Hand-over after the visit to the hospital group

They want a self-driving UV-C disinfection robot for patient rooms and offices. Night staff now wheel lamp stands from room to room and wait outside. The robot should map the building, drive into empty rooms, light its lamps and return to charge. We expect 300 a year.

**Size.** At most 450 wide, 600 long and 1,700 mm high. It must turn round within a 750 mm circle between beds. At most 55 kg, as two people lift it into a van.

**Light.** At least 150 W of UV-C lamps, shining all round, with direct light from 0.6 to 1.25 m above the floor. Lamps must be a standard type that staff change on site with the top left in place. A 50 N knock on the lamp guard must not reach the glass.

**Driving.** 1 m/s, and 2.5 hours with lamps lit. Dry indoor floors, sills of 8 mm, ramps of 1:12. Without power it must hold still on such a ramp. It must stop from full speed within 0.5 m on the level, and not fall over on a 10 degree slope.

**People.** The lamps go out when someone moves within 5 m, on any side. There is an emergency stop. One person must be able to push a stopped robot aside.

**Rough handling.** A hand leaning on the body's top with 300 N, a palm on the stop with 250 N and a push of 55 N near the top must damage nothing. The body is wiped with a damp cloth.

**Battery.** One person changes it with the robot standing on the floor, without lifting the robot.

**Dock.** Their dock exists and the robot backs onto it. Its two contacts lie on the centre line, 111.5 and 133.5 mm above the floor, and give 42 V, 3 A.

**Design reasoning**

## What the light asks for

The height limit picks the lamp. A 36 W T8 tube is 1,199 mm long. On a body 486 high it ends near 1,700 before it has a top holder. A 15 W tube is about 440 long and can't span 0.6 to 1.25 m. The 30 W T8 tube, 894.6 between its cap faces, fits. Six make 180 W, and their glass runs from 512 to 1,387 mm.

The six lamps stand on a circle of 130. Outer posts would shade them, so the structure stands between them: six hollow ribs of 6063, each with an outer face 46 wide. Their concave flanks and the 90 mm core tube are polished aluminium, because white powder absorbs most UV-C. Only the ribs' outer faces are coated. One extrusion die makes all the ribs, with ports for M5 screws at both ends.

A 304 rod of 8 mm guards each lamp, 13 mm off the glass. With its foot held stiff and its top resting, it has 102EI/L³ = 5.0 N/mm over 928 mm at its weakest height, so a steady 50 N moves it about 10 mm.

## Energy, and a battery that comes out along the floor

The robot draws 290 W with its lamps lit, so 2.5 h needs 725 Wh. With 80 cells of 2.6 Ah a pack would hold 770 Wh: 6% to spare when new, and too little once aged. Cells of the same size with 3.35 Ah make it 37 V × 26.8 Ah = 992 Wh, and 793 Wh when it has worn to 80% and is due for replacement. From empty, the dock's 3 A fill it in about 9 h.

Its 4.4 kg belongs low on the centre line. A pack taken out upward would need the tower off; one dropped out below would need the robot lifted. So it lies in a steel drawer that slides in along the floor from the front, 99 mm high under a chassis at 102. Four fixed pins meet 35 degree ramps in its sides and lift it 60 mm. With about 53 N of weight and a friction of 0.25, the push starts at 53 × tan(35° + 14°) = 61 N. The last 12 mm are level and run it onto its plug. Two M5 screws lock it from the front.

## Turning between beds without falling over

Two driven wheels at the rear and one castor in front would be simple. But with the axle 175 behind the middle, the front corners sweep a circle of 960 mm. With the axle 8 mm ahead of the middle, the rear corners sweep 2 × √(180² + 278²) = 662 mm. That asks for free wheels at both ends.

Four swivel castors under the body would turn in to 118 mm from the middle, and less than 41 N at the tower's top would tip the robot over. Even with the whole 450 mm of width to swing in they would turn in to 146 mm, and hold less than 51 N. So four omni wheels of 100 mm, which don't swing, stand on steel arms beside the body. Whichever of their two rows of rollers is down, they touch the floor at least 197 mm from the middle. They sweep 2 × (√(213² + 255²) + 8) = 681 mm.

Six wheels on a rigid frame fail at a sill: an 8 mm rise under the front omni wheels lifts the axle by about 4 mm, and the drive wheels lose the floor. So these are sprung, 10 mm each way. An aluminium carrier slides on two hardened 12 mm posts, in ball bushes 57 long. Two springs of 0.9 N/mm, compressed 42 mm, and 30 N of own weight press each wheel down with 106 N, and with 88 to 124 N over the travel.

I add up 50.0 kg, or 491 N, with the centre about 372 mm high. That is over my own budget of 43 kg, so the sums on wheels, ramps and tipping use 491 N.

## Torque, brakes and the wheel's load path

Each wheel is a 140 mm hub motor with direct drive, rated at 4 N·m with a peak of 12. It does 1 m/s at 136 rpm. On 1:12 the slope takes 41 N, rolling about 10 and a gentle start 25. That is 76 N × 0.07 / 2 = 2.7 N·m a wheel. At an 8 mm sill the rear omni wheels carry about 156 N and need 101 N of push; rated torque gives 114.

Direct drive doesn't hold by itself. The ramp needs 1.4 N·m a wheel, so each motor has a spring-applied brake of 2.5 N·m. A stronger brake isn't better: the rear omni wheels lift at 3.1 to 3.4 m/s². Brakes and rolling resistance give (71 + 10) / 50.0 = 1.6 m/s², and a resistor on each motor brings the first moment to about 2.0.

The axle's flats pass the torque into the carrier under a steel clamp with four M5 screws. The tread's overhang of 43 mm tips each bush with up to 2.7 N·m, a pair of some 70 N against a rating of 657 N.

## Seeing the room, and seeing people

A lidar on top would look over chairs and beds. It sits in a slot across the front, 206 to 256 mm up, whose back wall is a V just behind its 270 degree field. A depth camera below covers the floor ahead, two ultrasonic probes the rear, and a camera on top looks at the ceiling. The software that maps, drives and docks isn't in the model yet, and is to be tested.

Four radars of 120 degrees and 6 m watch for people from inside the cap. Metal would blind them and the antennas, so the cap is ABS. Their contacts cut the lamps in two separate ways, without the microcontroller.

## A frame that takes the knocks, and a skin that doesn't

A 4 mm steel chassis, four columns of two hexagon posts each and a 5 mm steel frame carry the load. A folded 3 mm aluminium saddle under the deck takes the tower. A push of 55 N at the top plate gives 51 N·m at the tower's foot, about 140 N on the worst M5 screw, or 10 MPa.

The shells are 1.2 mm steel. At 300 a year, laser cutting, folding and welding need no moulds for bodies of this size. Carriers are milled, posts and stub axles turned. The cap is vacuum formed and has draft. Foam is cut on steel-rule dies.

Motors, omni wheels, lamps, holders, ballasts, inverter, computer, sensors and switches are bought.

## Leads that let the robot come apart

Motor leads leave the axles inboard and rise in slack loops through chassis grommets. Upper lamp leads and the camera's lead run down inside the core, through separate grommets. Hatch leads have slack for lifting. The tower's need more: as drawn, the camera's lead lets it rise only about 25 mm. Each board lead has a keyed plug that fits no socket of higher voltage.

## Building it from the floor up

Drive units, the arms with their omni wheels, drawer hangers, driver and lidar go on the chassis. The coated lower shell drops over them, then come the loaded shelf and the frame. Tower, saddle and upper shell are built apart and lowered on as one module. Six screws hold it, reached through openings in the side chamfers. Lamps, rods, cap and battery follow.

To change a lamp, its rod is unscrewed by the collar, rises into the cap and swings out. Fuses lie behind the rear hatch. The driver needs the tower module, frame and shelf off, and the lidar the lower shell too, which is slow.

## Check against the brief

- **Size:** met: 444 × 544 × 1,536 mm, of 450 × 600 × 1,700. The body is 360 wide, but the omni wheels and their screws reach 222 from the middle; the rear contacts stand 3.8 proud.
- **Turning circle:** met, 681 of 750 mm.
- **Mass:** 50.0 kg by estimate; to be tested on a scale.
- **Lamps:** met: 180 W against 150, all round, glass from 512 to 1,387 mm, changed with the cap on.
- **Guard:** missed when the knock is sudden. A steady 50 N takes up about 10 of 13 mm if the rod's foot stays stiff, and more if it gives. A knock that comes all at once can bend it twice as far, onto the glass. The rod must be thicker: 10 mm is 2.4 times as stiff.
- **Speed:** met, 136 rpm × π × 0.14 m / 60 = 1 m/s.
- **Running time:** to be tested: 992 / 290 = 3.4 h with a new pack, and 793 / 290 = 2.7 h with one worn to 80%, which is then due for replacement.
- **Holding on 1:12:** met, 2.5 against 1.4 N·m. Climbing is met too, with 2.7 of the rated 4.
- **Sills:** to be tested. The push at rated torque has little to spare; if it falls short, the driver must use more of the 12 N·m peak.
- **Stopping:** about 0.4 m by calculation; to be tested. Down a ramp it is longer.
- **10 degree slope:** met. It falls with the body 27 degrees over, which is about 25 degrees of slope once the springs let it lean.
- **People within 5 m:** to be tested. A person who keeps quite still is found only while the robot stands, so it stands before every strike.
- **Emergency stop:** met, a button at the rear with two contacts, each of which cuts drives and lamps.
- **Pushing aside:** met with power, through a brake release switch underneath: it then rolls at about 10 N, or 30 at 1 m/s against its resistors. With no power, the brakes slip at about 81 N. Pushed at the tower's top it would tip first, so it needs a label to push at the deck.
- **300 N and 250 N:** to be tested; estimates are 100 MPa in the frame and 75 MPa behind the stop.
- **55 N at the top:** missed when the push is sudden. The tower's screws hold, and by calculation a steady push tips the robot over at about 60 N from the side and 61 N from the front, too near 55 to count as met on an estimated weight. A sudden one that stays on tips it at about 50 N.
- **Battery change:** by one person from the front; the push, estimated at 60 to 90 N, is to be tested. Above about 81 N the robot rolls back, so it needs chocks or gentler ramps.
- **Dock:** met, strips at 111.5 and 133.5 mm.
- **Damp cloth:** to be tested; lips behind the seam and a gasket round the screen keep water out.

The main weakness is a push high up. From the side the robot holds 491 × 197 / 1,414 = 68 N, less about 8 N for the springs' lean, and from the front 491 × 194 / 1,414 = 67 N, less about 6. But the soft springs let the omni wheels on one side lift at 39 N, and the front ones at 36 N. The robot then leans 2 to 3 degrees, until the drive wheels hang on their stops. A shove of 55 N that comes all at once and stays on swings it through that lean and tips it over: from the side it gains (55 - 39) × 1.414 × 0.029 = 0.66 J on the way, and ((60 - 55) × 1.414)² / (2 × 183) = 0.14 J would carry it over. From the front it gains more. Against sudden pushes each carrier needs a damper, or the chassis up to 5 kg of ballast; which of them cures it is still to be worked out before release. Then 55 N from every side, slow and sudden, is to be tested, and so are the sills.

design.py (build123d, millimetres) builds the pieces and their assembly, and ends with product, the parts list, where each made piece names the folder of its shop programs. Its other words: bodies: what moves as one, the first standing still; joins: how the copies of a body hold; joints: a tree, each at 0 in the pose drawn; stops: copies that meet at the end of a range; rolls: how it runs on the floor; springs: their two ends; cables: drawn only; order: each copy with the way it comes from, and how far; show: about six seconds of the product at work; along: threaded on before the wire is fixed; yearly: how many are made in a year; spec: the ratings, loads, sizes and flows of such a product; drives: what moves each axis. Part 1 of 4:

FILE: design.py
"""Self-driving UV-C disinfection robot: a sheet-steel base on two sprung hub motors and four omni wheels, with a tower of six T8 lamps.

The robot drives toward +y; its right side is +x.
"""
import math

from build123d import *


CUT = Mode.SUBTRACT
CLEAR = {3: 3.4, 4: 4.5, 5: 5.5, 6: 6.6, 8: 9, 12: 13}  # clearance holes, ISO 273
PITCH = {3: 0.5, 4: 0.7, 5: 0.8, 6: 1, 8: 1.25, 12: 1.75}
CLINCH_HOLE = {3: 4.2, 4: 5.4, 5: 6.4, 6: 8.7, 8: 10.5}  # for self-clinching nuts


def grid(x, y, about=(0, 0)):
    """Four places at plus and minus x and y."""
    return [(about[0] + i * x, about[1] + j * y) for i in (1, -1) for j in (1, -1)]


def pair(x, *ys):
    """Places on the right and on the left."""
    return [(i * x, y) for y in ys for i in (1, -1)]


def polar(r, angle, about=(0, 0)):
    return about[0] + r * math.cos(math.radians(angle)), about[1] + r * math.sin(math.radians(angle))


def shifted(points, by):
    return [(x + by[0], y + by[1]) for x, y in points]


# ---- Body
HALF_W, HALF_L = 180, 270
SKIN = 1.2  # sheet of the shells, and their inside bend radius
IN_W, IN_L = HALF_W - SKIN, HALF_L - SKIN
SHELL_Z, SEAM_Z, DECK_Z = 105, 356, 486
SEAM_GAP, WELD_GAP = 1, 0.1
LIP_T, LIP_LAP, LIP_SLOPE, LIP_LEAN, LIP_Z = 0.8, 12, 14, 15, SEAM_Z - 2.5  # lips behind the seam shed water and lead the upper shell on
LIP_END, LIP_GAP = 6, 9  # they end so far from the corners, and from the middle of the USB port
CHAMFER = 20
RETURN = 9  # lips of the lower shell to which the left wall is welded
NOSE_R, NOSE_RETURN = 20, 34  # front corners below the lidar slot
RECESS_YS, RECESS_X, RECESS_SIZE = (-195, -15, 145), 169.5, (15, 10)  # screw openings in the side chamfers
SADDLE_SCREWS = pair(RECESS_X, *RECESS_YS)
USB_NOTCH = (16, 7.5)
SLOT_Z0, SLOT_Z1 = 206, 256
LIDAR_Y = 206
SLOT_Y = LIDAR_Y - HALF_W - 1  # the slot's back wall is a V just behind the lidar's 270 degree field
VEE_HALF = 36
VEE_Y = SLOT_Y + IN_W - VEE_HALF
VEE_LAND = 5  # floor and ceiling run on behind the V
LIDAR_NECK, LIDAR_HOLE = 60, 64  # the welded shell may lie 2 off the lidar
WINDOW_SIZE, WINDOW_Z, WINDOW_LAP, WINDOW_T = (78, 29), 134, 6, 2

# ---- Rear panel: places are (x, z)
TAB_HALF, TAB_Z = 61, 66
HATCH_SIZE, HATCH_Z, HATCH_OPENING = (190, 85), 298, (180, 73)
HATCH_SCREWS = grid(90, 37)
VENT_D, VENT_PITCH, VENT_COUNT, VENT_DROP = 3, 5, (35, 5), 22
# The holes are cut 0.4 to 0.6 over the parts' mounting sizes, for the laser's scatter and the powder coat.
STOP_AT, CUP_D, CUP_DEPTH, CUP_R, STOP_HOLE = (-78, 179), 57, 36, 3.5, 16.4
GAUGE_AT, GAUGE_BEZEL, GAUGE_BODY, GAUGE_HOLE = (0, 195), (60, 42), (56, 38), (56.6, 38.6)
GAUGE_GRIP = SKIN + 0.3  # from the bezel to its barbs, which spring out behind the coated panel
JACK_AT, JACK_HOLE = (76, 186), 8.4
POWER_AT, POWER_HOLE = (110, 186), 22.4
PROBES, PROBE_HOLE = pair(15, 83), 18.4
STIFFENER_Z, STIFFENER_DEPTH = (143.5, 224), 18  # a palm on the stop button, 250 N, gives 75 MPa
SHELL_EARTHS = [(-150, 300), (-120, 420)]  # on the lower and the upper shell
CONTACT_Z, STRIP_PITCH = 122.5, 22
STRIP_L, STRIP_W, STRIP_T, STRIP_EDGE, STRIP_PROUD = 82, 11, 8, 2, 2
STRIP_SCREW_X, STRIP_THREAD, STRIP_DRILL = 26, 5.5, 6.4
BOSS_L, BOSS_W, BOSS_H, BOSS_PLAY = 86, 15, 3, 0.8
BLOCK_L, BLOCK_W, BLOCK_T, BLOCK_R, BLOCK_STUD_X = 118, 40, 9, 4, 52
STUD_HOLE, STUD_RELIEF, STRIP_PLAY = 5, (7, 1.5), 0.3  # room for the weld studs and their flanges, and round the strips
STRIP_SEAT = BLOCK_T + BOSS_H + STRIP_PROUD - STRIP_T  # the pocket's floor above the block's back

# ---- Fan box behind the hatch: places are measured from the hatch's middle
FAN_BOX, FAN_BOX_DEPTH, FAN_BOX_FLANGES = (177, 70.5), 12, (166, 59)
FANS, FAN_SCREWS, FAN_BORE, FAN_T, GUARD_T = pair(53, 0), [(25, 25), (-25, -25)], 57, 15, 1
FAN_BOLTS = [p for fan in FANS for p in shifted(FAN_SCREWS, fan)]
SPEAKER_SCREWS, SPEAKER_CUT, SPEAKER_FLANGE = grid(16.5, 16.5), 34, 0.8

# ---- Chassis
PLATE = 4
CHASSIS_Z = 102
FLOOR_Z = CHASSIS_Z + PLATE
CHASSIS_W, CHASSIS_L, CHASSIS_CORNERS = 352, 532, (16, 3)  # it closes the shell from below; radii at the front and the rear
TAB_NOTCH = (120, 16)  # the probes and the contact block pass here, over the sensor box
AIR_INLETS, AIR_INLET, FILTER_LAP, FILTER_T = pair(82, 195), (36, 70), 6, 1.5  # the filters pull off from below
CHASSIS_EARTH = (-125, -230)
RELEASE_AT = (105, -245)  # the switch that frees the brakes faces the floor, under the power button and of its size
LUG_T, LUG_LEG, LUG_RISE, LUG_W, LUG_X = 3, 26, 24, 30, 164
LUGS_AT, LUG_HOLE, LUG_WASHER = pair(LUG_X, -130, 135), 8, (4.3, 12, 1.6)  # the screws float 2 each way, as the welded shell may lie 2 off
BOX_T, BOX_FRONT, BOX_FLANGE = 2, -175, 27
BOX_SCREWS = pair(81, -235, -190)

# ---- Drive units: y is measured from the axle
AXLE_Y, WHEEL_D, WHEEL_W, WHEEL_X = 8, 140, 46, 147
AXLE_Z = WHEEL_D / 2  # on a level floor; off the floor the wheels hang 10 lower
HUB_D = 112
AXLE_D, AXLE_FLATS = 16, 14
TRAVEL = 10  # springing each way
HOUSING_T, HOUSING_HALF, HOUSING_Z, HOUSING_X0, HOUSING_X1 = 2, 92, 37, 62, 176
HOUSING_FLANGE = 22
HOUSING_SCREWS = [(x, j * 104) for x in (68, 160) for j in (1, -1)]
WHEEL_NOTCH_X, WHEEL_NOTCH_HALF = 121, 73
ARCH_T, ARCH_X, ARCH_H, ARCH_HALF, ARCH_END, ARCH_SCREWS = 1.5, 122, 50, 75, 94, [(WHEEL_X, 86), (WHEEL_X, -86)]  # keeps what the tyre throws off the electrics
GUIDE_X, GUIDE_Y, GUIDE_D, GUIDE_WAY, GUIDE_HOLE = 104, 45, 12, 14, 24  # h6 posts; their holes in the carrier and in the chassis
GUIDE_THREAD, GUIDE_DRILL, GUIDE_CHAMFER = 14, 18, 0.5
CARRIER_W, CARRIER_LOW, CARRIER_HIGH, CARRIER_CHAMFER = 32, -17, 18, 0.5  # heights from the axle
CLAMP_T, CLAMP_HALF, CLAMP_GAP, CLAMP_THREAD, CLAMP_DRILL = 8, 25, 0.5, 14, 18  # screws at 1.7 N m hold three times the peak torque; 130 MPa
CLAMP_RECESS_HALF, CLAMP_SEAT, AXLE_SLOT = CLAMP_HALF + 2, CLAMP_GAP - AXLE_FLATS / 2, AXLE_D + 0.2
CLAMP_SCREWS = grid(9, 17)
MOTOR_WAY = (84, 28)  # the cradle's floor is open from this x and so far each way: the motor drops out below
# Long ball bushes: the tread's overhang of 43 tips each with 2.7 N m, and their friction stays under 2% of the wheel's load.
BUSH_OD, BUSH_PLAY, BUSH_L, BUSH_SHOULDER = 21, 0.02, 57, 3  # LM12L in H7, on a shoulder
BUSH_Z = AXLE_Z + CARRIER_LOW + BUSH_SHOULDER
SPRING_SEAT = (13, 20, 2)  # a washer on the bush's steel rim
BRIDGE_T, BRIDGE_Z, BRIDGE_HALF, BRIDGE_END, BRIDGE_SCREW_Y = 3, 170, 62, 90, 79
# 0.9 N/mm each: with its own 30 N a wheel presses with 88, 106 and 124 N over its travel, so the omni wheels keep 279 N of the 491, and 243 at the least.
SPRING_OD, SPRING_WIRE, SPRING_COILS, SPRING_FREE = 19, 1.6, 14, 97
SPRING_Z = BUSH_Z + BUSH_L + SPRING_SEAT[2]
SPRING_L = BRIDGE_Z - SPRING_Z
GUIDE_Z = HOUSING_Z + HOUSING_T
GUIDE_L = BRIDGE_Z - GUIDE_Z
RING_T = AXLE_Z + CARRIER_LOW - TRAVEL - GUIDE_Z
RING_D, RING_BORE = 24, GUIDE_D - 0.4  # stretched over the post
BUFFER_T = CHASSIS_Z - AXLE_Z - CARRIER_HIGH - TRAVEL
MOTOR_GROMMETS, CHASSIS_GROMMET = pair(70, AXLE_Y), (16, 12, 20)  # hole, bore and flange; the plugs pass

# ---- Omni wheels
# They don't swing. Their inner rollers touch the floor 197 from the middle, so the robot holds a steady push of 60 N near the top; on castors that turn in to 118 it would fall at less than 41.
OMNI_D, OMNI_HUB, OMNI_BORE, OMNI_PLAY = 100, 12, 12, 0.2  # the hub reaches so far each way along the axle
ROLLER_D, ROLLER_HALF, ROLLER_ROW, ROLLERS = 16, 16, 8, 6  # two rows, each so far from the wheel's middle
OMNI_X, OMNI_Y = 205, 205
OMNIS = grid(OMNI_X, OMNI_Y)
ARM_T, ARM_END, ARM_HALF, ARM_FOOT, ARM_SCREWS = 4, 128, 28, 34, [(145, 18), (145, -18)]  # half the robot's weight on one wheel gives 64 MPa with the outer rollers down
ARM_BOLTS = [(math.copysign(x, at[0]), at[1] + y) for at in OMNIS for x, y in ARM_SCREWS]
STUB_SHOULDER, STUB_WASHER = 16, (6.4, 18, 1.6)
STUB_END = OMNI_X + OMNI_HUB + OMNI_PLAY
OMNI_REACH = STUB_END + STUB_WASHER[2] + 3.3  # to the axle screw's head

# ---- Battery drawer
# The drawer slides in along the floor from the front, between the wheel housings, whose floors taper to lead it. Four fixed pins meet the ramps
# in its sides and lift it, level, at a push of 60 to 90 N. It runs the last 12 on ledges, onto its plug, and hangs there with its two screws out.
BATTERY_W, BATTERY_L, BATTERY_H = 96, 272, 84  # four lengths of 5 x 4 cells under the protection board
TRAY_T, TRAY_Z, TRAY_HALF, TRAY_PLAY = 1.5, 60, 53.5, 1
TRAY_FRONT, TRAY_WAY = AXLE_Y + HOUSING_HALF, TRAY_HALF + TRAY_PLAY  # its ears stop on the housings' front walls
LEAD_IN = (46, 86)  # from the axle: the housing's floor is straight so far, and tapers back so far
TRAY_PINS, TRAY_PIN_D, TRAY_PIN_L = [(72, 90), (-66, 74)], 6, 8  # y and z; the front pins pass over the rear ramps
RAMP_ANGLE, RAMP_SLOT, RAMP_MOUTH, LEDGE, LEDGE_SPARE = 35, 7, 7, 12, 2
FINGER_LEAD, FINGER_TOP, FINGER_W = 3, 9, 50  # the ramps run on past the pins' height on the floor
LOCK_Z, LOCK_X, EAR_END, EAR_H, PACK_SCREW_X = 76, 71, 79, 20, 30  # the ears pass between the wheel arms
TONGUE_Z, GRIP_Y, GRIP_Z = CHASSIS_Z - 2, 190, TRAY_Z + 25  # the tongue closes the bay; with the drawer on the floor, fingers have 25 under its grip
PAD_SIZE, PAD_T, PAD_R, PAD_AT = (20, 24), 6, 2, (-145, 80)  # squeezed by a third, under the rear ramps: the pads centre the pack's free end
HANGER_T, HANGER_W, HANGER_Z, HANGER_END, HANGER_SCREWS = 3, 24, 66, 82, [(73, 6), (73, -6)]
BATTERY_Z, BATTERY_REAR = TRAY_Z + TRAY_T + BATTERY_H / 2, TRAY_FRONT - BATTERY_L
BAY_W, BAY_REAR, BAY_FRONT = 110, BATTERY_REAR - 2, 176
PLUG_Z, PLUG_BODY, PLUG_PLAY, PLUG_DEPTH, PLUG_H, PLUG_SCREWS = 130, (26, 12), 1, 10, 7, pair(19, 0)  # its contacts float 2
LOCK_SCREWS, PACK_SCREWS, PACK_THREAD = pair(LOCK_X, LOCK_Z), pair(PACK_SCREW_X, LOCK_Z), 8
PACK_INSERTS = shifted(PACK_SCREWS, (0, -BATTERY_Z))

# ---- On the chassis
DRIVER_AT, DRIVER_HOLES = (0, -129), grid(72, 35)
STAND_T, STAND_Z, STAND_HALF, STAND_END, STAND_DEPTH, STAND_SCREWS = 2, 152, 84, 106, 45, grid(97, 20)  # the driver stands over the battery's rear end
PLUG_Y, PLUG_FLANGE = DRIVER_AT[1] - STAND_DEPTH - 2 * STAND_T, (70, 16)  # the stand's rear flange: its outer face, its width, and its edge below the plug
RESISTORS, RESISTOR_HOLES, RESISTOR_FOOT, RESISTOR_AXIS, RESISTOR_TAG = pair(124, -113), [(10, 9), (-10, -9)], 2.5, 7, 23
RESISTOR_SCREWS = [p for at in RESISTORS for p in shifted(RESISTOR_HOLES, at)]
GYRO_AT, GYRO_HOLES = (72, -27), [(0, 18), (0, -18)]
BRACKET_T, BRACKET_Z, BRACKET_HALF, BRACKET_END, BRACKET_DEPTH = 2, 160, 40, 62, 30
BRACKET_SCREWS, LIDAR_SCREWS, SENSOR_SCREWS = grid(52, 20), grid(22, 22), pair(24, 0)
SENSOR_Y = BRACKET_DEPTH + 2 * BRACKET_T  # face of the bracket's front flange, from the lidar's axis
PROBE_GROMMET = (0, -234)

# ---- Frame and shelf
POSTS = [*pair(HOUSING_SCREWS[0][0], AXLE_Y + HOUSING_SCREWS[0][1]), *pair(130, -150)]
POST_AF, POST_THREAD, POST_DRILL = 17, 16, 20
SHELF_Z, SHELF_T, SHELF_HALF, SHELF_REAR, SHELF_FRONT, SHELF_WALL = 266, 2, 172, -230, 255, 12
SHELF_TOP = SHELF_Z + SHELF_T
FRAME_T, FRAME_Z, FRAME_HALF, FRAME_RAIL, FRAME_END = 5, 445, 177, 27, 14
FRAME_BARS = (60, 30)  # front and rear; 300 N on the deck's front edge gives 100 MPa
FRAME_TOP = FRAME_Z + FRAME_T
DOWELS, DOWEL_D, DOWEL_L, DOWEL_PRESS, DOWEL_PLAY = [(167, -105), (167, 65)], 6, 12, 0.02, 0.4  # a hole and a slot of the saddle drop over them
SHELF_GROMMETS, LIDAR_GROMMET = pair(112, -190), (0, 153)
INVERTER_AT, INVERTER_HOLES = (-112, -15), grid(30, 86)
CONVERTER_AT, CONVERTER_HOLES = (-122, 150), [(0, 43), (0, -43)]
ROUTER_AT, ROUTER_HOLES = (122, 150), [(0, 51), (0, -51)]
COMPUTER_AT, COMPUTER_HOLES = (80, -15), [(-78.65, 74.84), (78.83, 51.98), (-78.65, -80.1), (78.83, -80.1)]  # Mini-ITX holes C, F, H and J, from the component side
INTERFACE_AT, INTERFACE_HOLES = (0, 225), grid(44, 29)
RISER_HALF, RISER_END, RISER_REAR, RISER_FRONT, RISER_Z = 56, 78, 186, 262, 346
RISER_SCREWS = pair(68, 205, 243)
STANDOFF_D, STANDOFF_L, PCB = 5.4, 10, 1.6  # the wide barrel bears on 10 mm2 round the computer's holes of 4
BOARD_Z = SHELF_Z + STANDOFF_L
INTERFACE_Z = RISER_Z - SHELF_T + STANDOFF_L
BOARD_AT, BOARD_SIZE, BOARD_R = (0, -168), (180, 100), 3
BOARD_HOLES = [(x, j * 44) for x in (-84, 22, 84) for j in (1, -1)]
BOARD_PLUGS = {"battery": (-54, -22), "drives": (-27, -39), "inverter": (6, -39), "converter": (31, -2), "button": (31, -28), "socket": (-72.5, -43), "dock": (-58, -43),
               "stop": (-9, -42), "gauge": (34, -43), "probe 1": (50, -42), "probe 2": (68, -42), "gyro": (84, -28), "driver": (84, -14), "radar": (84, 4.5), "computer": (81, 27),
               "12 V": (-70, 40), "computer 12 V": (-82, 28), "router 12 V": (-82, 16), "interface 12 V": (-82, 4), "lidar 12 V": (-82, -8), "release": (31.5, -36.7)}
UNIT_SCREWS = [*shifted(INVERTER_HOLES, INVERTER_AT), *shifted(CONVERTER_HOLES, CONVERTER_AT), *shifted(ROUTER_HOLES, ROUTER_AT), *RISER_SCREWS]
SHELF_STANDOFFS = [*shifted(COMPUTER_HOLES, COMPUTER_AT), *shifted(BOARD_HOLES, BOARD_AT)]

# ---- Tower: places are measured from its axis
TOWER_AT = (0, -24)
LAMPS = 6
RIB_ANGLES = [k * 360 / LAMPS for k in range(LAMPS)]
LAMP_ANGLES = [a + 180 / LAMPS for a in RIB_ANGLES]
TOWER_H = 927.5  # the longest lamp keeps 0.9 between its holders
RIB_R, RIB_W, RIB_ROOT_W, RIB_WALL = 97, 46, 12, 1.2
RIB_HOLLOW = 3  # the flanks are hollow, bare and polished: with the core they send 40% of the UV-C out
RIB_PORTS, RIB_THREAD = (50.5, 91.5), 16  # screw ports
CORE_D, CORE_WALL, CORE_PLAY, CORE_L = 90, 1.5, 0.5, TOWER_H - 2
CORE_PAD_T, CORE_PAD_BORE = 3, 76  # squeezed by a third, it keeps the core from rattling
CORE_EARTH_Z = 9  # the core's earth screw lies behind a lampholder
LAMP_R, LAMP_D, LAMP_L, LAMP_CAP_L = 65, 26, 894.6, 10  # T8, 30 W
PIN_PITCH, PIN_D, PIN_L = 12.7, 2.4, 7.1  # G13
HOLDER_D, HOLDER_H, HOLDER_SPIGOT, HOLDER_SCREW_Y = 32, 16, 8, 11
CONTACT_L, CONTACT_T = 14, 0.3
ROD_R, ROD_D, ROD_L, ROD_CHAMFER = 95, 8, 950, 0.5  # cold drawn; 75 N bends a rod the 13 to its lamp, and it springs back
# The rod screws into the saddle, which earths it. Its collar is its head: a plain sleeve, set on the deck an eighth of a turn
# short of facing outward, and fixed by its set screw. That last eighth draws it tight on the deck.
# For a lamp change the rod is unscrewed by its collar, rises 12 into the cap, swings out and draws down from its grommet; the cap stays on.
ROD_THREAD, ROD_Z = 16, DECK_Z - 11
COLLAR_D, COLLAR_H, COLLAR_BORE, COLLAR_SCREW_Z, COLLAR_CHAMFERS = 22, 25, 8.2, 11, (1, 0.5)
RIB_SCREWS = [polar(r, a) for a in RIB_ANGLES for r in RIB_PORTS]
HOLDERS = [polar(LAMP_R, a) for a in LAMP_ANGLES]
HOLDER_SCREWS = [polar(j * HOLDER_SCREW_Y, a + 90, at) for a, at in zip(LAMP_ANGLES, HOLDERS) for j in (1, -1)]
RODS = [polar(ROD_R, a) for a in LAMP_ANGLES]
CORE_GROMMETS, DECK_HOLE = pair(18, 0), 70
DECK_PLATE, SADDLE_HALF, SADDLE_REAR, SADDLE_FRONT = 3, 153, -225, 246  # the tower's saddle under the deck
SADDLE_Z = DECK_Z - SKIN - DECK_PLATE
SCREEN_AT, SCREEN_SIZE, SCREEN_STUDS = (0, 175), (185, 105), grid(107, 40)
SCREEN_HOLE = (SCREEN_SIZE[0] + 1, SCREEN_SIZE[1] + 1)
GASKET_SIZE, GASKET_T, GASKET_SQUEEZE, GASKET_R = (SCREEN_SIZE[0] + 10, SCREEN_SIZE[1] + 10), 3, 1, 0.5  # between the screen's rim and the deck
BALLASTS, BALLAST_HOLE = [(125, -25, 90), (-125, -25, 90), (0, -198, 0)], 99  # x, y and heading
BALLAST_STUDS = [polar(j * BALLAST_HOLE, a, (x, y)) for x, y, a in BALLASTS for j in (1, -1)]
EARTH_AT, TOP_EARTH = (-60, 92), (-45, 102)  # on the saddle and the top plate
TOP_Z = DECK_Z + TOWER_H
CAP_D, CAP_H, CAP_R, CAP_T, CAP_Z = 250, 100, 32, 2.2, 1387  # plastic, so that radios and radars work through it
CAP_DRAFT = 1
CROWN_Z = CAP_Z + CAP_H
TOP_PLATE_D = CAP_D - 10
YOKE_T, YOKE_W, YOKE_TOP, YOKE_FOOT, YOKE_END = 2, 50, 50, 98, 117
CAP_SCREWS = pair(110, 0)
TURRET_D, TURRET_H, TURRET_R = 67, 49, 2  # the camera housing
TURRET_BORE, TURRET_ROOM, TURRET_SPIGOT, TURRET_THREAD, TURRET_DRILL = 42, 45, 48, 8, 10
SPIGOT_D, SPIGOT_L = TURRET_SPIGOT - 0.8, 1  # shorter than the formed crown is thick, so that the screws clamp the cap
TURRET_SCREWS = [polar(28.5, a) for a in (30, 150, 210, 330)]
PORT_D, PANE_D, PANE_T = 30, 38, 2  # the camera's window
PANE_SEAT = PANE_D + 0.4
CAMERA_SCREWS = pair(11, 0)
RADAR_ANGLES, RADAR_R, RADAR_SIZE, RADAR_FEET = (45, 135, 225, 315), 108, (14, 40, 30), [(0, 12), (0, -12)]  # four fields of 120 degrees watch all round for people
RADAR_SCREWS = [polar(y, a + 90, polar(RADAR_R, a)) for a in RADAR_ANGLES for _, y in RADAR_FEET]
ANTENNA_ANGLES, ANTENNA_R, ANTENNA_FOOT = (75, 285), 110, 18  # for the router and the interface board


# ======== Features that many pieces share
def block(x, y, z, mode=Mode.ADD):
    """A box; each size is (from, to), or half a width about zero."""
    spans = [s if isinstance(s, tuple) else (-s, s) for s in (x, y, z)]
    with Locations(tuple((a + b) / 2 for a, b in spans)):
        Box(*(abs(b - a) for a, b in spans), mode=mode)


def rounds(d, z0, z1, at=((0, 0),), mode=Mode.ADD):
    """Upright cylinders or holes."""
    with Locations(*[(x, y, (z0 + z1) / 2) for x, y in at]):
        Cylinder(d / 2, abs(z1 - z0), mode=mode)


def holes(d, at):
    """Round holes in a sketch."""
    with Locations(*at):
        Circle(d / 2, mode=CUT)


def blind_tapped(m, thread, drilled, places):
    """Tapped holes that run down from each place: the thread, then the tap drill and its point."""
    core = (m - PITCH[m]) / 2
    profile = outline([(0, 0), (0, -drilled - 0.6 * core), (core, -drilled), (core, -thread), (m / 2, -thread), (m / 2, 0)])
    with BuildPart() as hole:
        revolve(profile, Axis.Z)
    with Locations(*places):
        add(hole.part, mode=CUT)


def outline(points, plane=Plane.XZ):
    with BuildSketch(plane) as sketch:
        Polygon(*points, align=None)
    return sketch.sketch


def fold(line, t, along, span, radii=None):
    """Folded sheet: one face follows the line and the metal lies to its left. The inside radius is the thickness, unless radii gives another for a corner."""
    face = [Vector(p) for p in line]
    ways = [(b - a).normalized() for a, b in zip(face, face[1:])]
    lefts = [Vector(-w.Y, w.X) for w in ways]
    back = [p + (a + b) * (t / (1 + a.dot(b))) for p, a, b in zip(face, [lefts[0], *lefts], [*lefts, lefts[-1]])]
    lo, hi = span if isinstance(span, tuple) else (-span, span)
    plane = {"x": Plane.YZ.offset(lo), "y": Plane.XZ.offset(-hi), "z": Plane.XY.offset(lo)}[along]
    with BuildSketch(plane) as section:
        Polygon(*[(p.X, p.Y) for p in face + back[::-1]], align=None)
        for k in range(1, len(face) - 1):
            r = (radii or {}).get(k, t)
            inside, outside = (back[k], face[k]) if ways[k - 1].cross(ways[k]).Z > 0 else (face[k], back[k])
            fillet(section.vertices().sort_by_distance(inside)[0], r)
            fillet(section.vertices().sort_by_distance(outside)[0], r + t)
    extrude(section.sketch, amount=hi - lo, dir=plane.z_dir)


def hat(half, end, z0, z1):
    """The underside of a top-hat section: feet at z0 out to end, crown at z1."""
    return [(-end, z0), (-half, z0), (-half, z1), (half, z1), (half, z0), (end, z0)]


def flange(edge, angle, t, half, leg):
    """A bend and its leg. edge lies on the sheet's inner face, x along the bend, y onward, z inward. Gives the leg's plane."""
    hinge = Axis(edge.origin + edge.z_dir * t, edge.x_dir)
    revolve(outline([(-half, -t), (half, -t), (half, 0), (-half, 0)], Plane(edge.origin, edge.x_dir, -edge.y_dir)), hinge, angle)
    inward = edge.z_dir.rotate(Axis((0, 0, 0), edge.x_dir), angle)
    plane = Plane(hinge.position - inward * t, edge.x_dir, inward)
    extrude(outline(leg, plane), amount=t, dir=-inward)
    return plane


def sockets(at, z, up=1, size=(12, 9)):
    """Keyed sockets for plugs, 6 high."""
    for x, y in at:
        block((x - size[0] / 2, x + size[0] / 2), (y - size[1] / 2, y + size[1] / 2), (z, z + up * 6))
        block((x - size[0] / 2 + 1, x + size[0] / 2 - 1), (y - size[1] / 2 + 1, y + size[1] / 2 - 1), (z + up, z + up * 6), CUT)
        block((x - 1, x + 1), (y, y + size[1] / 2), (z + up * 2, z + up * 6), CUT)


# ======== Shells
def make_lower_shell():
    """Rear, right side and both front bands from one blank."""
    top = SEAM_Z - SEAM_GAP / 2
    rear = [(-HALF_W, RETURN - HALF_L), (-HALF_W, -HALF_L), (HALF_W, -HALF_L)]
    front = [(HALF_W, HALF_L), (-HALF_W, HALF_L)]
    with BuildPart() as shell:
        fold([*rear, *front, (-HALF_W, HALF_L - NOSE_RETURN)], SKIN, "z", (SHELL_Z, SLOT_Z0), {3: NOSE_R - SKIN, 4: NOSE_R - SKIN})
        fold([*rear, (HALF_W, SLOT_Y)], SKIN, "z", (SLOT_Z0, SLOT_Z1))
        fold([*rear, *front, (-HALF_W, HALF_L - RETURN)], SKIN, "z", (SLOT_Z1, top))
        block(TAB_HALF, (-HALF_L, -IN_L), (TAB_Z, SHELL_Z))
        with BuildSketch(Plane.XZ.offset(HALF_L)):
            with Locations((0, HATCH_Z)):
                Rectangle(*HATCH_OPENING)
            holes(10, shifted(HATCH_SCREWS, (0, HATCH_Z)))
            for d, at in ((CLINCH_HOLE[3], shifted(HATCH_SCREWS, (0, HATCH_Z))), (CUP_D, [STOP_AT]), (JACK_HOLE, [JACK_AT]), (POWER_HOLE, [POWER_AT]), (PROBE_HOLE, PROBES)):
                with Locations(*at):
                    Circle(d / 2)
            with Locations(GAUGE_AT):
                Rectangle(*GAUGE_HOLE)
            with Locations((0, CONTACT_Z)), GridLocations(0, STRIP_PITCH, 1, 2):
                SlotOverall(BOSS_L + BOSS_PLAY, BOSS_W + BOSS_PLAY)
        extrude(amount=-SKIN, mode=CUT)
        with BuildSketch(Plane.XZ.offset(-HALF_L)), Locations((0, WINDOW_Z)):
            Rectangle(*WINDOW_SIZE)
        extrude(amount=SKIN, mode=CUT)
    return shell.part


def make_left_wall():
    end, nose, top = HALF_L - RETURN - WELD_GAP, HALF_L - NOSE_RETURN - WELD_GAP, SEAM_Z - SEAM_GAP / 2
    with BuildPart() as wall:
        with BuildSketch(Plane.YZ):
            Polygon((-end, SHELL_Z), (nose, SHELL_Z), (nose, SLOT_Z0), (SLOT_Y, SLOT_Z0), (SLOT_Y, SLOT_Z1), (end, SLOT_Z1), (end, top), (-end, top), align=None)
        extrude(amount=SKIN)
    return wall.part


def slot_sheet(corner):
    """Floor or ceiling of the lidar slot, inside the shell's walls."""
    x, y, back = IN_W - WELD_GAP, IN_L - WELD_GAP, VEE_LAND * math.sqrt(2)
    with BuildSketch() as sheet:
        Polygon((x, SLOT_Y - back), (x, y), (-x, y), (-x, SLOT_Y - back), (-VEE_HALF + 2, VEE_Y - VEE_LAND), (VEE_HALF - 2, VEE_Y - VEE_LAND), align=None)
        fillet(sheet.vertices().group_by(Axis.Y)[-1], corner)
    return sheet.sketch


def make_slot_floor():
    with BuildPart() as floor:
        extrude(slot_sheet(NOSE_R - SKIN - WELD_GAP), amount=SKIN)
        rounds(LIDAR_HOLE, 0, SKIN, [(0, LIDAR_Y)], CUT)
    return floor.part


def make_slot_ceiling():
    with BuildPart() as ceiling:
        extrude(slot_sheet(SKIN), amount=SKIN)
    return ceiling.part


def make_slot_wall():
    x = IN_W - WELD_GAP
    with BuildPart() as wall:
        fold([(x, SLOT_Y + WELD_GAP), (VEE_HALF, VEE_Y), (-VEE_HALF, VEE_Y), (-x, SLOT_Y + WELD_GAP)], SKIN, "z", (0, SLOT_Z1 - SLOT_Z0))
    return wall.part


def make_upper_shell():
    """The deck with four chamfers and walls folded down; the mitres and corners are welded and ground."""
    setback = 2 * SKIN * math.tan(math.radians(22.5))  # from a chamfer's edge to its bend
    slope = CHAMFER * math.sqrt(2) - 2 * setback
    wall = DECK_Z - CHAMFER - setback - SEAM_Z - SEAM_GAP / 2
    deck_w, deck_l = HALF_W - CHAMFER - setback, HALF_L - CHAMFER - setback
    gap = 0.2  # the flanges stand apart at the corners, where the weld fills them
    with BuildPart() as shell:
        block(deck_w, deck_l, (-SKIN, 0))
        for way, reach, half, wall_half in (((1, 0), deck_w, deck_l, HALF_L), ((-1, 0), deck_w, deck_l, HALF_L), ((0, 1), deck_l, deck_w, IN_W - gap), ((0, -1), deck_l, deck_w, IN_W - gap)):
            edge = Plane((way[0] * reach, way[1] * reach, -SKIN), (-way[1], way[0], 0), (0, 0, -1))
            high, run = half - gap, 2
            width = lambda v: half - gap + (SKIN + v) / math.sqrt(2)  # the mitre, on the inner face
            low = width(slope)
            bevel = flange(edge, 45, SKIN, high, [(-high, 0), (high, 0), (width(run), run), (low, slope), (-low, slope), (-width(run), run)])
            flange(Plane(bevel.from_local_coords((0, slope)), bevel.x_dir, bevel.z_dir), 45, SKIN, low,
                   [(-low, 0), (low, 0), (wall_half, SKIN), (wall_half, wall), (-wall_half, wall), (-wall_half, SKIN)])
            if way[0]:
                with BuildSketch(bevel), Locations(*[(way[0] * y, slope / 2) for y in RECESS_YS]):
                    SlotOverall(*RECESS_SIZE, rotation=90)
                extrude(amount=-SKIN, mode=CUT)
        foot = SEAM_Z + SEAM_GAP / 2 - DECK_Z
        block(USB_NOTCH[0] / 2, (IN_L, HALF_L), (foot, foot + USB_NOTCH[1]), CUT)
        with BuildSketch():
            with Locations(SCREEN_AT):
                Rectangle(*SCREEN_HOLE)
            for d, at in ((DECK_HOLE, [(0, 0)]), (CLEAR[5], RIB_SCREWS), (HOLDER_SPIGOT + 1, HOLDERS), (CLEAR[3], HOLDER_SCREWS), (CLEAR[ROD_D], RODS)):
                with Locations(*shifted(at, TOWER_AT)):
                    Circle(d / 2)
        extrude(amount=-SKIN, mode=CUT)
    return shell.part


def seam_lip(length):
    """Its foot lies on the wall at y = 0, and its top leans inward."""
    with BuildPart() as lip:
        fold([polar(LIP_SLOPE, 90 - LIP_LEAN), (0, 0), (0, -LIP_LAP)], LIP_T, "x", length / 2)
    return lip.part


def make_side_lip():
    return seam_lip(2 * (HALF_L - RETURN - LIP_END / 2))


def make_rear_lip():
    return seam_lip(2 * (HALF_W - LIP_END))


def make_front_lip():
    return seam_lip(HALF_W - LIP_END - LIP_GAP)


def make_lug():
    with BuildPart() as lug:
        fold([(-LUG_LEG, 0), (0, 0), (0, LUG_RISE)], LUG_T, "y", LUG_W / 2)
        rounds(CLINCH_HOLE[4], 0, LUG_T, [(LUG_X - IN_W, 0)], CUT)
    return lug.part


def make_button_cup():
    r = CUP_D / 2
    with BuildPart() as cup:
        with BuildSketch(Plane.XZ) as wall:
            Polygon((STOP_HOLE / 2, -SKIN), (r + SKIN, -SKIN), (r + SKIN, CUP_DEPTH), (r, CUP_DEPTH), (r, 0), (STOP_HOLE / 2, 0), align=None)
            fillet(wall.vertices().sort_by_distance((r, 0))[0], CUP_R)
            fillet(wall.vertices().sort_by_distance((r + SKIN, -SKIN))[0], CUP_R + SKIN)
        revolve(axis=Axis.Z)
    return cup.part


def make_hatch():
    with BuildPart() as hatch:
        with BuildSketch():
            Rectangle(*HATCH_SIZE)
            holes(CLEAR[3], HATCH_SCREWS)
            with Locations((0, -VENT_DROP)), GridLocations(VENT_PITCH, VENT_PITCH, *VENT_COUNT):
                Circle(VENT_D / 2, mode=CUT)
        extrude(amount=SKIN)
    return hatch.part


def make_fan_box():
    """A pan on the hatch's back, so that all the fans' air goes out by the vent. It comes off with the hatch and clears the way to the fuses."""
    w, h = FAN_BOX[0] / 2, FAN_BOX[1] / 2
    with BuildPart() as box:
        block(w - 2 * SKIN, h - 2 * SKIN, (0, SKIN))
        for half, along, length in ((w, "y", FAN_BOX_FLANGES[1]), (h, "x", FAN_BOX_FLANGES[0])):
            fold([(-half, FAN_BOX_DEPTH), (-half, 0), (half, 0), (half, FAN_BOX_DEPTH)], SKIN, along, length / 2)
        for d, at in ((FAN_BORE, FANS), (CLINCH_HOLE[4], FAN_BOLTS), (SPEAKER_CUT, [(0, 0)]), (3, SPEAKER_SCREWS)):
            rounds(d, 0, SKIN, at, CUT)
    return box.part


def make_panel_stiffener():
    """A channel from side to side behind the rear controls."""
    (low, high), rim = STIFFENER_Z, STIFFENER_DEPTH - IN_L
    with BuildPart() as channel:
        fold([(rim, high), (-IN_L, high), (-IN_L, low), (rim, low)], SKIN, "x", IN_W - SKIN - 0.6)
        with BuildSketch(Plane.XZ.offset(IN_L)):
            with Locations(STOP_AT):
                Circle(CUP_D / 2 + SKIN + 0.5)
            with Locations(GAUGE_AT):
                RectangleRounded(GAUGE_HOLE[0] + 10, GAUGE_HOLE[1] + 5, 2)
            with Locations(((JACK_AT[0] + POWER_AT[0]) / 2 + 4, POWER_AT[1])):
                RectangleRounded(70, 40, 8)
        extrude(amount=-SKIN, mode=CUT)
    return channel.part


def make_front_window():
    with BuildPart() as window:
        with BuildSketch():
            RectangleRounded(WINDOW_SIZE[0] + 2 * WINDOW_LAP, WINDOW_SIZE[1] + 2 * WINDOW_LAP, 3)
        extrude(amount=WINDOW_T)
    return window.part


def make_contact_block():
    with BuildPart() as insulator:
        with BuildSketch():
            RectangleRounded(BLOCK_L, BLOCK_W, BLOCK_R)
        extrude(amount=BLOCK_T)
        with BuildSketch(Plane.XY.offset(BLOCK_T)), GridLocations(0, STRIP_PITCH, 1, 2):
            SlotOverall(BOSS_L, BOSS_W)
        extrude(amount=BOSS_H)
        with BuildSketch(Plane.XY.offset(STRIP_SEAT)), GridLocations(0, STRIP_PITCH, 1, 2):
            SlotOverall(STRIP_L + STRIP_PLAY, STRIP_W + STRIP_PLAY)
        extrude(amount=STRIP_T, mode=CUT)
        rounds(CLEAR[3], 0, STRIP_SEAT, grid(STRIP_SCREW_X, STRIP_PITCH / 2), CUT)
        rounds(STUD_HOLE, 0, BLOCK_T, pair(BLOCK_STUD_X, 0), CUT)
        rounds(STUD_RELIEF[0], BLOCK_T - STUD_RELIEF[1], BLOCK_T, pair(BLOCK_STUD_X, 0), CUT)
    return insulator.part


def make_charging_strip():
    with BuildPart() as strip:
        with BuildSketch():
            SlotOverall(STRIP_L, STRIP_W)
        extrude(amount=STRIP_T)
        fillet(strip.edges().group_by(Axis.Z)[-1], STRIP_EDGE)
        blind_tapped(3, STRIP_THREAD, STRIP_DRILL, [Pos(x, y, 0) * Rot(180, 0, 0) for x, y in pair(STRIP_SCREW_X, 0)])
    return strip.part


def make_sensor_box():
    """The channel that guards the probes behind the drop tab."""
    end = TAB_HALF + BOX_FLANGE
    with BuildPart() as box:
        fold(hat(TAB_HALF, end, -BOX_T, TAB_Z - CHASSIS_Z), BOX_T, "y", (-IN_L + 0.5, BOX_FRONT))
        rounds(CLEAR[4], -BOX_T, 0, BOX_SCREWS, CUT)
    return box.part


# ======== Chassis and drive units
def on_both_drives(points):
    """Places of the right drive unit, and of the left one, which is the same turned round."""
    return [(i * x, AXLE_Y + i * y) for i in (1, -1) for x, y in points]


HOUSING_BOLTS = [p for p in on_both_drives(HOUSING_SCREWS) if p not in POSTS]
BRIDGE_BOLTS = on_both_drives([(GUIDE_X, BRIDGE_SCREW_Y), (GUIDE_X, -BRIDGE_SCREW_Y)])
GUIDES = on_both_drives([(GUIDE_X, GUIDE_Y), (GUIDE_X, -GUIDE_Y)])
ARCH_BOLTS, STAND_BOLTS = on_both_drives(ARCH_SCREWS), shifted(STAND_SCREWS, DRIVER_AT)
HANGER_BOLTS = [p for y, _ in TRAY_PINS for x, dy in HANGER_SCREWS for p in pair(x, y + dy)]
CHASSIS_TAPS = {3: shifted(GYRO_HOLES, GYRO_AT) + RESISTOR_SCREWS, 4: HANGER_BOLTS + ARCH_BOLTS + BOX_SCREWS + STAND_BOLTS + shifted(BRACKET_SCREWS, (0, LIDAR_Y))}


def make_chassis_plate():
    with BuildPart() as plate:
        with BuildSketch() as blank:
            Rectangle(CHASSIS_W, CHASSIS_L)
            fillet(blank.vertices().group_by(Axis.Y)[-1], CHASSIS_CORNERS[0])
            fillet(blank.vertices().group_by(Axis.Y)[0], CHASSIS_CORNERS[1])
            with Locations((0, -CHASSIS_L / 2)):
                RectangleRounded(TAB_NOTCH[0], 2 * TAB_NOTCH[1], 3, mode=CUT)
            with Locations(*pair(CHASSIS_W / 2, AXLE_Y)):
                RectangleRounded(CHASSIS_W - 2 * WHEEL_NOTCH_X, 2 * WHEEL_NOTCH_HALF, 4, mode=CUT)
            with Locations((0, (BAY_FRONT + BAY_REAR) / 2)):
                RectangleRounded(BAY_W, BAY_FRONT - BAY_REAR, 4, mode=CUT)
            with Locations(*[(0, y) for y, _ in TRAY_PINS]):
                RectangleRounded(2 * (TRAY_WAY + 2 * HANGER_T) + 1, HANGER_W + 3, 2, mode=CUT)  # the hangers pass here
            with Locations(*AIR_INLETS):
                RectangleRounded(*AIR_INLET, 10, mode=CUT)
            for d, at in ((GUIDE_HOLE, GUIDES), (CLEAR[6], POSTS), (LUG_HOLE, LUGS_AT), (CLINCH_HOLE[6], HOUSING_BOLTS + BRIDGE_BOLTS + ARM_BOLTS),
                          (4, [CHASSIS_EARTH]), (POWER_HOLE, [RELEASE_AT]), (CHASSIS_GROMMET[0], [*MOTOR_GROMMETS, PROBE_GROMMET]), *CHASSIS_TAPS.items()):
                holes(d, at)
        extrude(amount=PLATE)
    return plate.part

def make_wheel_cradle():
    with BuildPart() as cradle:
        fold(hat(HOUSING_HALF, HOUSING_HALF + HOUSING_FLANGE, CHASSIS_Z - HOUSING_T, HOUSING_Z), HOUSING_T, "x", (HOUSING_X0, HOUSING_X1 - HOUSING_T))
        with BuildSketch(Plane.XY.offset(HOUSING_Z)):
            with Locations((HOUSING_X1, 0)):
                RectangleRounded(2 * (HOUSING_X1 - WHEEL_NOTCH_X), 2 * WHEEL_NOTCH_HALF, 4)
                RectangleRounded(2 * (HOUSING_X1 - MOTOR_WAY[0]), 2 * MOTOR_WAY[1], 4)
            with Locations((GUIDE_X, GUIDE_Y), (GUIDE_X, -GUIDE_Y), *HOUSING_SCREWS):
                Circle(CLEAR[6] / 2)
        extrude(amount=CHASSIS_Z - HOUSING_Z, mode=CUT)
        straight, taper = LEAD_IN  # the floor's edge guides the battery's drawer
        extrude(outline([(HOUSING_X0, taper), (TRAY_WAY, straight), (TRAY_WAY, -straight), (HOUSING_X0, -taper)], Plane.XY.offset(HOUSING_Z)), amount=HOUSING_T, dir=(0, 0, 1))
        with BuildSketch(Plane.XZ), Locations((LOCK_X, LOCK_Z)):  # in both walls, so that one cradle serves either side
            Circle(CLINCH_HOLE[5] / 2)
        extrude(amount=HOUSING_HALF, both=True, mode=CUT)
    return cradle.part


def make_wheel_skirt():
    with BuildPart() as skirt:
        with BuildSketch(Plane.YZ), Locations((0, (CHASSIS_Z - HOUSING_Z) / 2)):
            RectangleRounded(2 * HOUSING_HALF, CHASSIS_Z - HOUSING_Z, 1.5)
        extrude(amount=HOUSING_T)
    return skirt.part


def make_wheel_arch():
    """Covers the tyre above the chassis; the shell closes its outer side."""
    with BuildPart() as arch:
        fold(hat(ARCH_HALF, ARCH_END, 0, ARCH_H), ARCH_T, "x", (ARCH_X + 2 * ARCH_T, CHASSIS_W / 2))
        fold([(ARCH_X, 0), (ARCH_X, ARCH_H), (WHEEL_X, ARCH_H)], ARCH_T, "y", ARCH_HALF - 2 * ARCH_T)
        rounds(CLEAR[4], 0, ARCH_T, ARCH_SCREWS, CUT)
    return arch.part


def make_spring_bridge():
    with BuildPart() as bridge:
        fold(hat(BRIDGE_HALF, BRIDGE_END, 0, BRIDGE_Z - FLOOR_Z), BRIDGE_T, "x", CARRIER_W / 2)
        rounds(CLEAR[6], 0, BRIDGE_Z, [(0, j * y) for y in (GUIDE_Y, BRIDGE_SCREW_Y) for j in (1, -1)], CUT)
    return bridge.part


def make_wheel_carrier():
    with BuildPart() as carrier:
        with BuildSketch(Plane.XY.offset(CARRIER_LOW)):
            SlotCenterToCenter(2 * GUIDE_Y, CARRIER_W, rotation=90)
            holes(GUIDE_WAY, [(0, GUIDE_Y), (0, -GUIDE_Y)])
        extrude(amount=CARRIER_HIGH - CARRIER_LOW)
        rounds(BUSH_OD, CARRIER_LOW + BUSH_SHOULDER, CARRIER_HIGH, [(0, GUIDE_Y), (0, -GUIDE_Y)], CUT)  # H7 for the bushes
        chamfer(carrier.edges().filter_by(GeomType.CIRCLE).filter_by(lambda e: e.radius < BUSH_OD / 2 + 0.1).group_by(Axis.Z)[-1], CARRIER_CHAMFER)
        block(CARRIER_W / 2, CLAMP_RECESS_HALF, (CARRIER_LOW, CLAMP_SEAT), CUT)
        block(CARRIER_W / 2, AXLE_SLOT / 2, (CLAMP_SEAT, AXLE_FLATS / 2), CUT)  # the axle's upper flat bears here
        blind_tapped(5, CLAMP_THREAD, CLAMP_DRILL, [Pos(x, y, CLAMP_SEAT) * Rot(180, 0, 0) for x, y in CLAMP_SCREWS])
    return carrier.part


def make_axle_clamp():
    with BuildPart() as clamp:
        with BuildSketch():
            RectangleRounded(CARRIER_W, 2 * CLAMP_HALF, 3)
            holes(CLEAR[5], CLAMP_SCREWS)
        extrude(amount=CLAMP_T)
    return clamp.part


def make_guide_post():
    with BuildPart() as post:
        rounds(GUIDE_D, 0, GUIDE_L)
        chamfer(post.edges().filter_by(GeomType.CIRCLE), GUIDE_CHAMFER)
        blind_tapped(6, GUIDE_THREAD, GUIDE_DRILL, [Pos(0, 0, GUIDE_L), Rot(180, 0, 0)])
    return post.part


def make_wheel_spring():
    with BuildPart() as spring:
        rounds(SPRING_OD, 0, SPRING_L)
        rounds(SPRING_OD - 2 * SPRING_WIRE, 0, SPRING_L, mode=CUT)
    return spring.part


def make_stop_ring():
    with BuildPart() as ring:
        rounds(RING_D, 0, RING_T)
        rounds(RING_BORE, 0, RING_T, mode=CUT)
    return ring.part


def on_ramp(pin, rise):
    """Where a pin lies in the drawer's side once the drawer is off its ledges and has sunk so far."""
    return Vector(pin[0] - LEDGE - rise / math.tan(math.radians(RAMP_ANGLE)), pin[1] + rise)


def tray_side():
    """Each of its two slots is a ledge, a ramp and a wide mouth."""
    front_tip, rear_tip = [(on_ramp(pin, TRAY_Z + FINGER_LEAD).X, pin[1] + TRAY_Z + FINGER_TOP) for pin in TRAY_PINS]
    foot, end = TRAY_Z + 2 * TRAY_T, TRAY_FRONT - 2 * TRAY_T
    with BuildSketch() as side:
        Polygon((rear_tip[0], foot), (end, foot), (end, TONGUE_Z), (front_tip[0] + FINGER_W, front_tip[1]), front_tip, (front_tip[0], rear_tip[1]), rear_tip, align=None)
        fillet([side.vertices().sort_by_distance(tip)[0] for tip in (front_tip, rear_tip)], 1)
        for y, z in TRAY_PINS:
            seat = (y, z - (RAMP_SLOT - TRAY_PIN_D) / 2)  # the ledge lies on the pin
            knee, mouth, beyond = on_ramp(seat, 0), on_ramp((y, z), TRAY_Z - RAMP_MOUTH), on_ramp(seat, TRAY_Z + FINGER_TOP)
            for far in (Vector(y + LEDGE_SPARE, seat[1]), beyond):
                SlotCenterPoint((knee + far) / 2, far, RAMP_SLOT, mode=CUT)
            Polygon(mouth, beyond, (beyond.X, mouth.Y), align=None, mode=CUT)
    return side.sketch


def make_battery_tray():
    """A drawer: a floor, two sides with ramps, and a front with two ears, a tongue and a grip."""
    side, wall, under = tray_side(), TRAY_FRONT + TRAY_T, TONGUE_Z - TRAY_T
    rear, end, rise = side.bounding_box().min.X, side.bounding_box().max.X, TRAY_Z + 3 * TRAY_T
    with BuildPart() as tray:
        fold([(-TRAY_HALF, rise), (-TRAY_HALF, TRAY_Z), (TRAY_HALF, TRAY_Z), (TRAY_HALF, rise)], TRAY_T, "y", (rear, end))
        for x in (-TRAY_HALF, TRAY_HALF - TRAY_T):
            extrude(Plane.YZ.offset(x) * side, amount=TRAY_T, dir=(1, 0, 0))
        fold([(rear, TRAY_Z), (wall, TRAY_Z), (wall, under), (GRIP_Y - TRAY_T, under), (GRIP_Y - TRAY_T, GRIP_Z)], TRAY_T, "x", TRAY_HALF - 3 * TRAY_T)
        block(BAY_W / 2, (wall + 3 * TRAY_T, GRIP_Y - 4 * TRAY_T), (under, TONGUE_Z))
        with BuildSketch(Plane.XZ.offset(-wall)), Locations((0, LOCK_Z)):
            RectangleRounded(2 * EAR_END, EAR_H, 4)
        extrude(amount=TRAY_T)
        with BuildSketch(Plane.XZ.offset(-wall)):
            for d, at in ((CLEAR[6], LOCK_SCREWS), (CLEAR[4], PACK_SCREWS)):  # the lock screws, M5, have room for the drawer's play
                with Locations(*at):
                    Circle(d / 2)
        extrude(amount=TRAY_T, mode=CUT)
    return tray.part


def make_battery_pad():
    with BuildPart() as pad:
        with BuildSketch():
            RectangleRounded(*PAD_SIZE, PAD_R)
        extrude(amount=PAD_T)
    return pad.part


def make_tray_hanger():
    """All four are alike: the front ones have their pin in the upper hole, the rear ones in the lower, plug welded from behind."""
    top = FLOOR_Z + HANGER_T
    with BuildPart() as hanger:
        fold([(HANGER_END, top), (TRAY_WAY, top), (TRAY_WAY, HANGER_Z)], HANGER_T, "y", HANGER_W / 2)
        rounds(CLEAR[4], FLOOR_Z, top, HANGER_SCREWS, CUT)
        with BuildSketch(Plane.YZ.offset(TRAY_WAY)), Locations(*[(0, z) for _, z in TRAY_PINS]):
            Circle(TRAY_PIN_D / 2 + WELD_GAP)
        extrude(amount=HANGER_T, mode=CUT)
    return hanger.part


def make_wheel_arm():
    """Carries an omni wheel beside the body; its stub axle is plug welded from behind."""
    under, leg = CHASSIS_Z - ARM_T, CHASSIS_W / 2 - ARM_T
    with BuildPart() as arm:
        fold([(ARM_END, under), (leg, under), (leg, ARM_FOOT)], ARM_T, "y", ARM_HALF)
        rounds(CLEAR[6], under, CHASSIS_Z, ARM_SCREWS, CUT)
        with BuildSketch(Plane.YZ.offset(leg)), Locations((0, OMNI_D / 2)):
            Circle(OMNI_BORE / 2 + WELD_GAP)
        extrude(amount=ARM_T, mode=CUT)
    return arm.part


def make_stub_axle():
    """z = 0 is the arm's outer face, on which the shoulder sits."""
    foot = CHASSIS_W / 2
    with BuildPart() as axle:
        rounds(OMNI_BORE, -ARM_T, STUB_END - foot)
        chamfer(axle.edges().group_by(Axis.Z)[-1], GUIDE_CHAMFER)
        rounds(STUB_SHOULDER, 0, OMNI_X - OMNI_HUB - OMNI_PLAY - foot)
        blind_tapped(6, GUIDE_THREAD, GUIDE_DRILL, [Pos(0, 0, STUB_END - foot)])
    return axle.part


def make_driver_stand():
    """Carries the motor driver, and on its rear flange the battery's plug."""
    top, plug_z, back = STAND_Z - FLOOR_Z - STAND_T, PLUG_Z - FLOOR_Z, PLUG_Y - DRIVER_AT[1] + STAND_T
    with BuildPart() as stand:
        fold(hat(STAND_HALF, STAND_END, 0, top), STAND_T, "y", STAND_DEPTH)
        fold([(back, plug_z - PLUG_FLANGE[1]), (back, top), (0, top)], STAND_T, "x", PLUG_FLANGE[0] / 2)
        rounds(CLEAR[4], 0, STAND_T, STAND_SCREWS, CUT)
        rounds(CLINCH_HOLE[4], top, top + STAND_T, DRIVER_HOLES, CUT)
        with BuildSketch(Plane.XZ.offset(-back)), Locations((0, plug_z)):
            RectangleRounded(PLUG_BODY[0] + PLUG_PLAY, PLUG_BODY[1] + PLUG_PLAY, 1)
            with Locations(*PLUG_SCREWS):
                Circle(CLEAR[3] / 2)
        extrude(amount=STAND_T, mode=CUT)
    return stand.part


def make_lidar_bracket():
    top, half = BRACKET_Z - FLOOR_Z - BRACKET_T, BRACKET_HALF - 8
    with BuildPart() as bracket:
        fold(hat(BRACKET_HALF, BRACKET_END, 0, top), BRACKET_T, "y", BRACKET_DEPTH)
        fold([(0, top), (SENSOR_Y - BRACKET_T, top), (SENSOR_Y - BRACKET_T, WINDOW_Z - FLOOR_Z - 14)], BRACKET_T, "x", half)
        rounds(CLEAR[4], 0, BRACKET_T, BRACKET_SCREWS, CUT)
        rounds(CLEAR[3], top, top + BRACKET_T, LIDAR_SCREWS, CUT)
        with BuildSketch(Plane.XZ.offset(-SENSOR_Y)), Locations((0, WINDOW_Z - FLOOR_Z)):
            RectangleRounded(16, 13, 1)
            with Locations(*SENSOR_SCREWS):
                Circle(CLEAR[3] / 2)
        extrude(amount=BRACKET_T, mode=CUT)
    return bracket.part


# ======== Frame
def hexagon_post(length):
    with BuildPart() as post:
        with BuildSketch():
            RegularPolygon(POST_AF / 2, 6, major_radius=False)
        extrude(amount=length)
        blind_tapped(6, POST_THREAD, POST_DRILL, [Pos(0, 0, length), Rot(180, 0, 0)])
    return post.part


def make_lower_post():
    return hexagon_post(SHELF_Z - FLOOR_Z)


def make_upper_post():
    return hexagon_post(FRAME_Z - SHELF_TOP)


def make_shelf():
    with BuildPart() as shelf:
        fold([(SHELF_REAR, SHELF_WALL), (SHELF_REAR, 0), (SHELF_FRONT, 0)], SHELF_T, "x", SHELF_HALF - 3 * SHELF_T)
        fold([(-SHELF_HALF, SHELF_WALL), (-SHELF_HALF, 0), (SHELF_HALF, 0), (SHELF_HALF, SHELF_WALL)], SHELF_T, "y", (SHELF_REAR + 3 * SHELF_T, SHELF_FRONT))
        with BuildSketch():
            for d, at in ((CLEAR[6], POSTS), (CLINCH_HOLE[4], UNIT_SCREWS), (STANDOFF_D, SHELF_STANDOFFS), (30, SHELF_GROMMETS), (20, [LIDAR_GROMMET])):
                with Locations(*at):
                    Circle(d / 2)
            with Locations(COMPUTER_AT):
                RectangleRounded(120, 120, 10)  # air rises here from the chassis
        extrude(amount=SHELF_T, mode=CUT)
    return shelf.part


def make_board_riser():
    top = RISER_Z - SHELF_TOP - SHELF_T
    with BuildPart() as riser:
        fold(hat(RISER_HALF, RISER_END, 0, top), SHELF_T, "y", (RISER_REAR, RISER_FRONT))
        rounds(CLEAR[4], 0, SHELF_T, RISER_SCREWS, CUT)
        rounds(STANDOFF_D, top, top + SHELF_T, shifted(INTERFACE_HOLES, INTERFACE_AT), CUT)
    return riser.part


def make_top_frame():
    rear, front = RECESS_YS[0] - FRAME_END, RECESS_YS[-1] + FRAME_END
    with BuildPart() as frame:
        with BuildSketch() as ladder:
            with Locations(*pair(FRAME_HALF - FRAME_RAIL / 2, (rear + front) / 2)):
                Rectangle(FRAME_RAIL, front - rear)
            for (_, y), width in zip(POSTS[::2], FRAME_BARS):
                with Locations((0, y)):
                    Rectangle(2 * FRAME_HALF, width)
            fillet(ladder.vertices(), 5)
            holes(CLEAR[6], POSTS)
            holes(5, SADDLE_SCREWS)
            holes(DOWEL_D - DOWEL_PRESS, DOWELS)
        extrude(amount=FRAME_T)
    return frame.part


def make_control_board():
    with BuildPart() as board:
        with BuildSketch():
            RectangleRounded(*BOARD_SIZE, BOARD_R)
            holes(3.2, BOARD_HOLES)
        extrude(amount=PCB)
    return board.part


# ======== Tower
def make_tower_saddle():
    """Lies under the deck and carries tower, ballasts and screen down to the top frame."""
    top = SADDLE_Z - FRAME_TOP
    with BuildPart() as saddle:
        fold(hat(SADDLE_HALF - DECK_PLATE, FRAME_HALF, 0, top), DECK_PLATE, "y", (SADDLE_REAR, SADDLE_FRONT))
        with BuildSketch():
            with Locations(SCREEN_AT):
                RectangleRounded(GASKET_SIZE[0] + 2, GASKET_SIZE[1] + 2, 1.5)
            with Locations(DOWELS[0]):
                Circle((DOWEL_D + DOWEL_PLAY) / 2)
            with Locations(DOWELS[1]):
                SlotCenterToCenter(2, DOWEL_D + DOWEL_PLAY, rotation=90)
            for d, at in ((CLEAR[5], RIB_SCREWS), (HOLDER_SPIGOT + 1, HOLDERS), (CLEAR[3], HOLDER_SCREWS), (CLINCH_HOLE[ROD_D], RODS), (20, CORE_GROMMETS)):
                with Locations(*shifted(at, TOWER_AT)):
                    Circle(d / 2)
            for d, at in ((6, SADDLE_SCREWS), (4, [*BALLAST_STUDS, EARTH_AT]), (STUD_RELIEF[0], shifted(SCREEN_STUDS, SCREEN_AT))):
                with Locations(*at):
                    Circle(d / 2)
        extrude(amount=top + DECK_PLATE, mode=CUT)
    return saddle.part


def make_screen_gasket():
    with BuildPart() as gasket:
        with BuildSketch():
            RectangleRounded(*GASKET_SIZE, GASKET_R)
            RectangleRounded(*SCREEN_HOLE, GASKET_R, mode=CUT)
        extrude(amount=GASKET_T)
    return gasket.part


def rib_section():
    """A hollow wedge whose flanks are the lamps' reflectors, with two screw ports at the tap drill size of M5."""
    root = CORE_D / 2 + CORE_PLAY
    with BuildLine() as line:
        SagittaArc((root, RIB_ROOT_W / 2), (RIB_R, RIB_W / 2), -RIB_HOLLOW)
    flank = line.edge()
    troughs = [(flank.arc_center.X, j * flank.arc_center.Y) for j in (1, -1)]
    x0, x1 = RIB_PORTS[0] + 4.5, RIB_R - RIB_WALL
    with BuildSketch() as room:
        with Locations(((x0 + x1) / 2, 0)):
            Rectangle(x1 - x0, RIB_W)
        holes(2 * (flank.radius + RIB_WALL), troughs)
        with Locations((RIB_R, 0)):
            SlotCenterToCenter(2 * (RIB_R - RIB_PORTS[1]), 8.6, mode=CUT)
        fillet([v for v in room.vertices() if v.X < x0 + 0.1 or v.X > x1 - 0.1], 1)
    with BuildSketch() as section:
        with Locations(((root + RIB_R) / 2, 0)):
            Rectangle(RIB_R - root, 2 * RIB_W)
        holes(2 * flank.radius, troughs)
        fillet(section.vertices(), 1)
        add(room.sketch, mode=CUT)
        holes(5 - PITCH[5], [(r, 0) for r in RIB_PORTS])
    return section.sketch
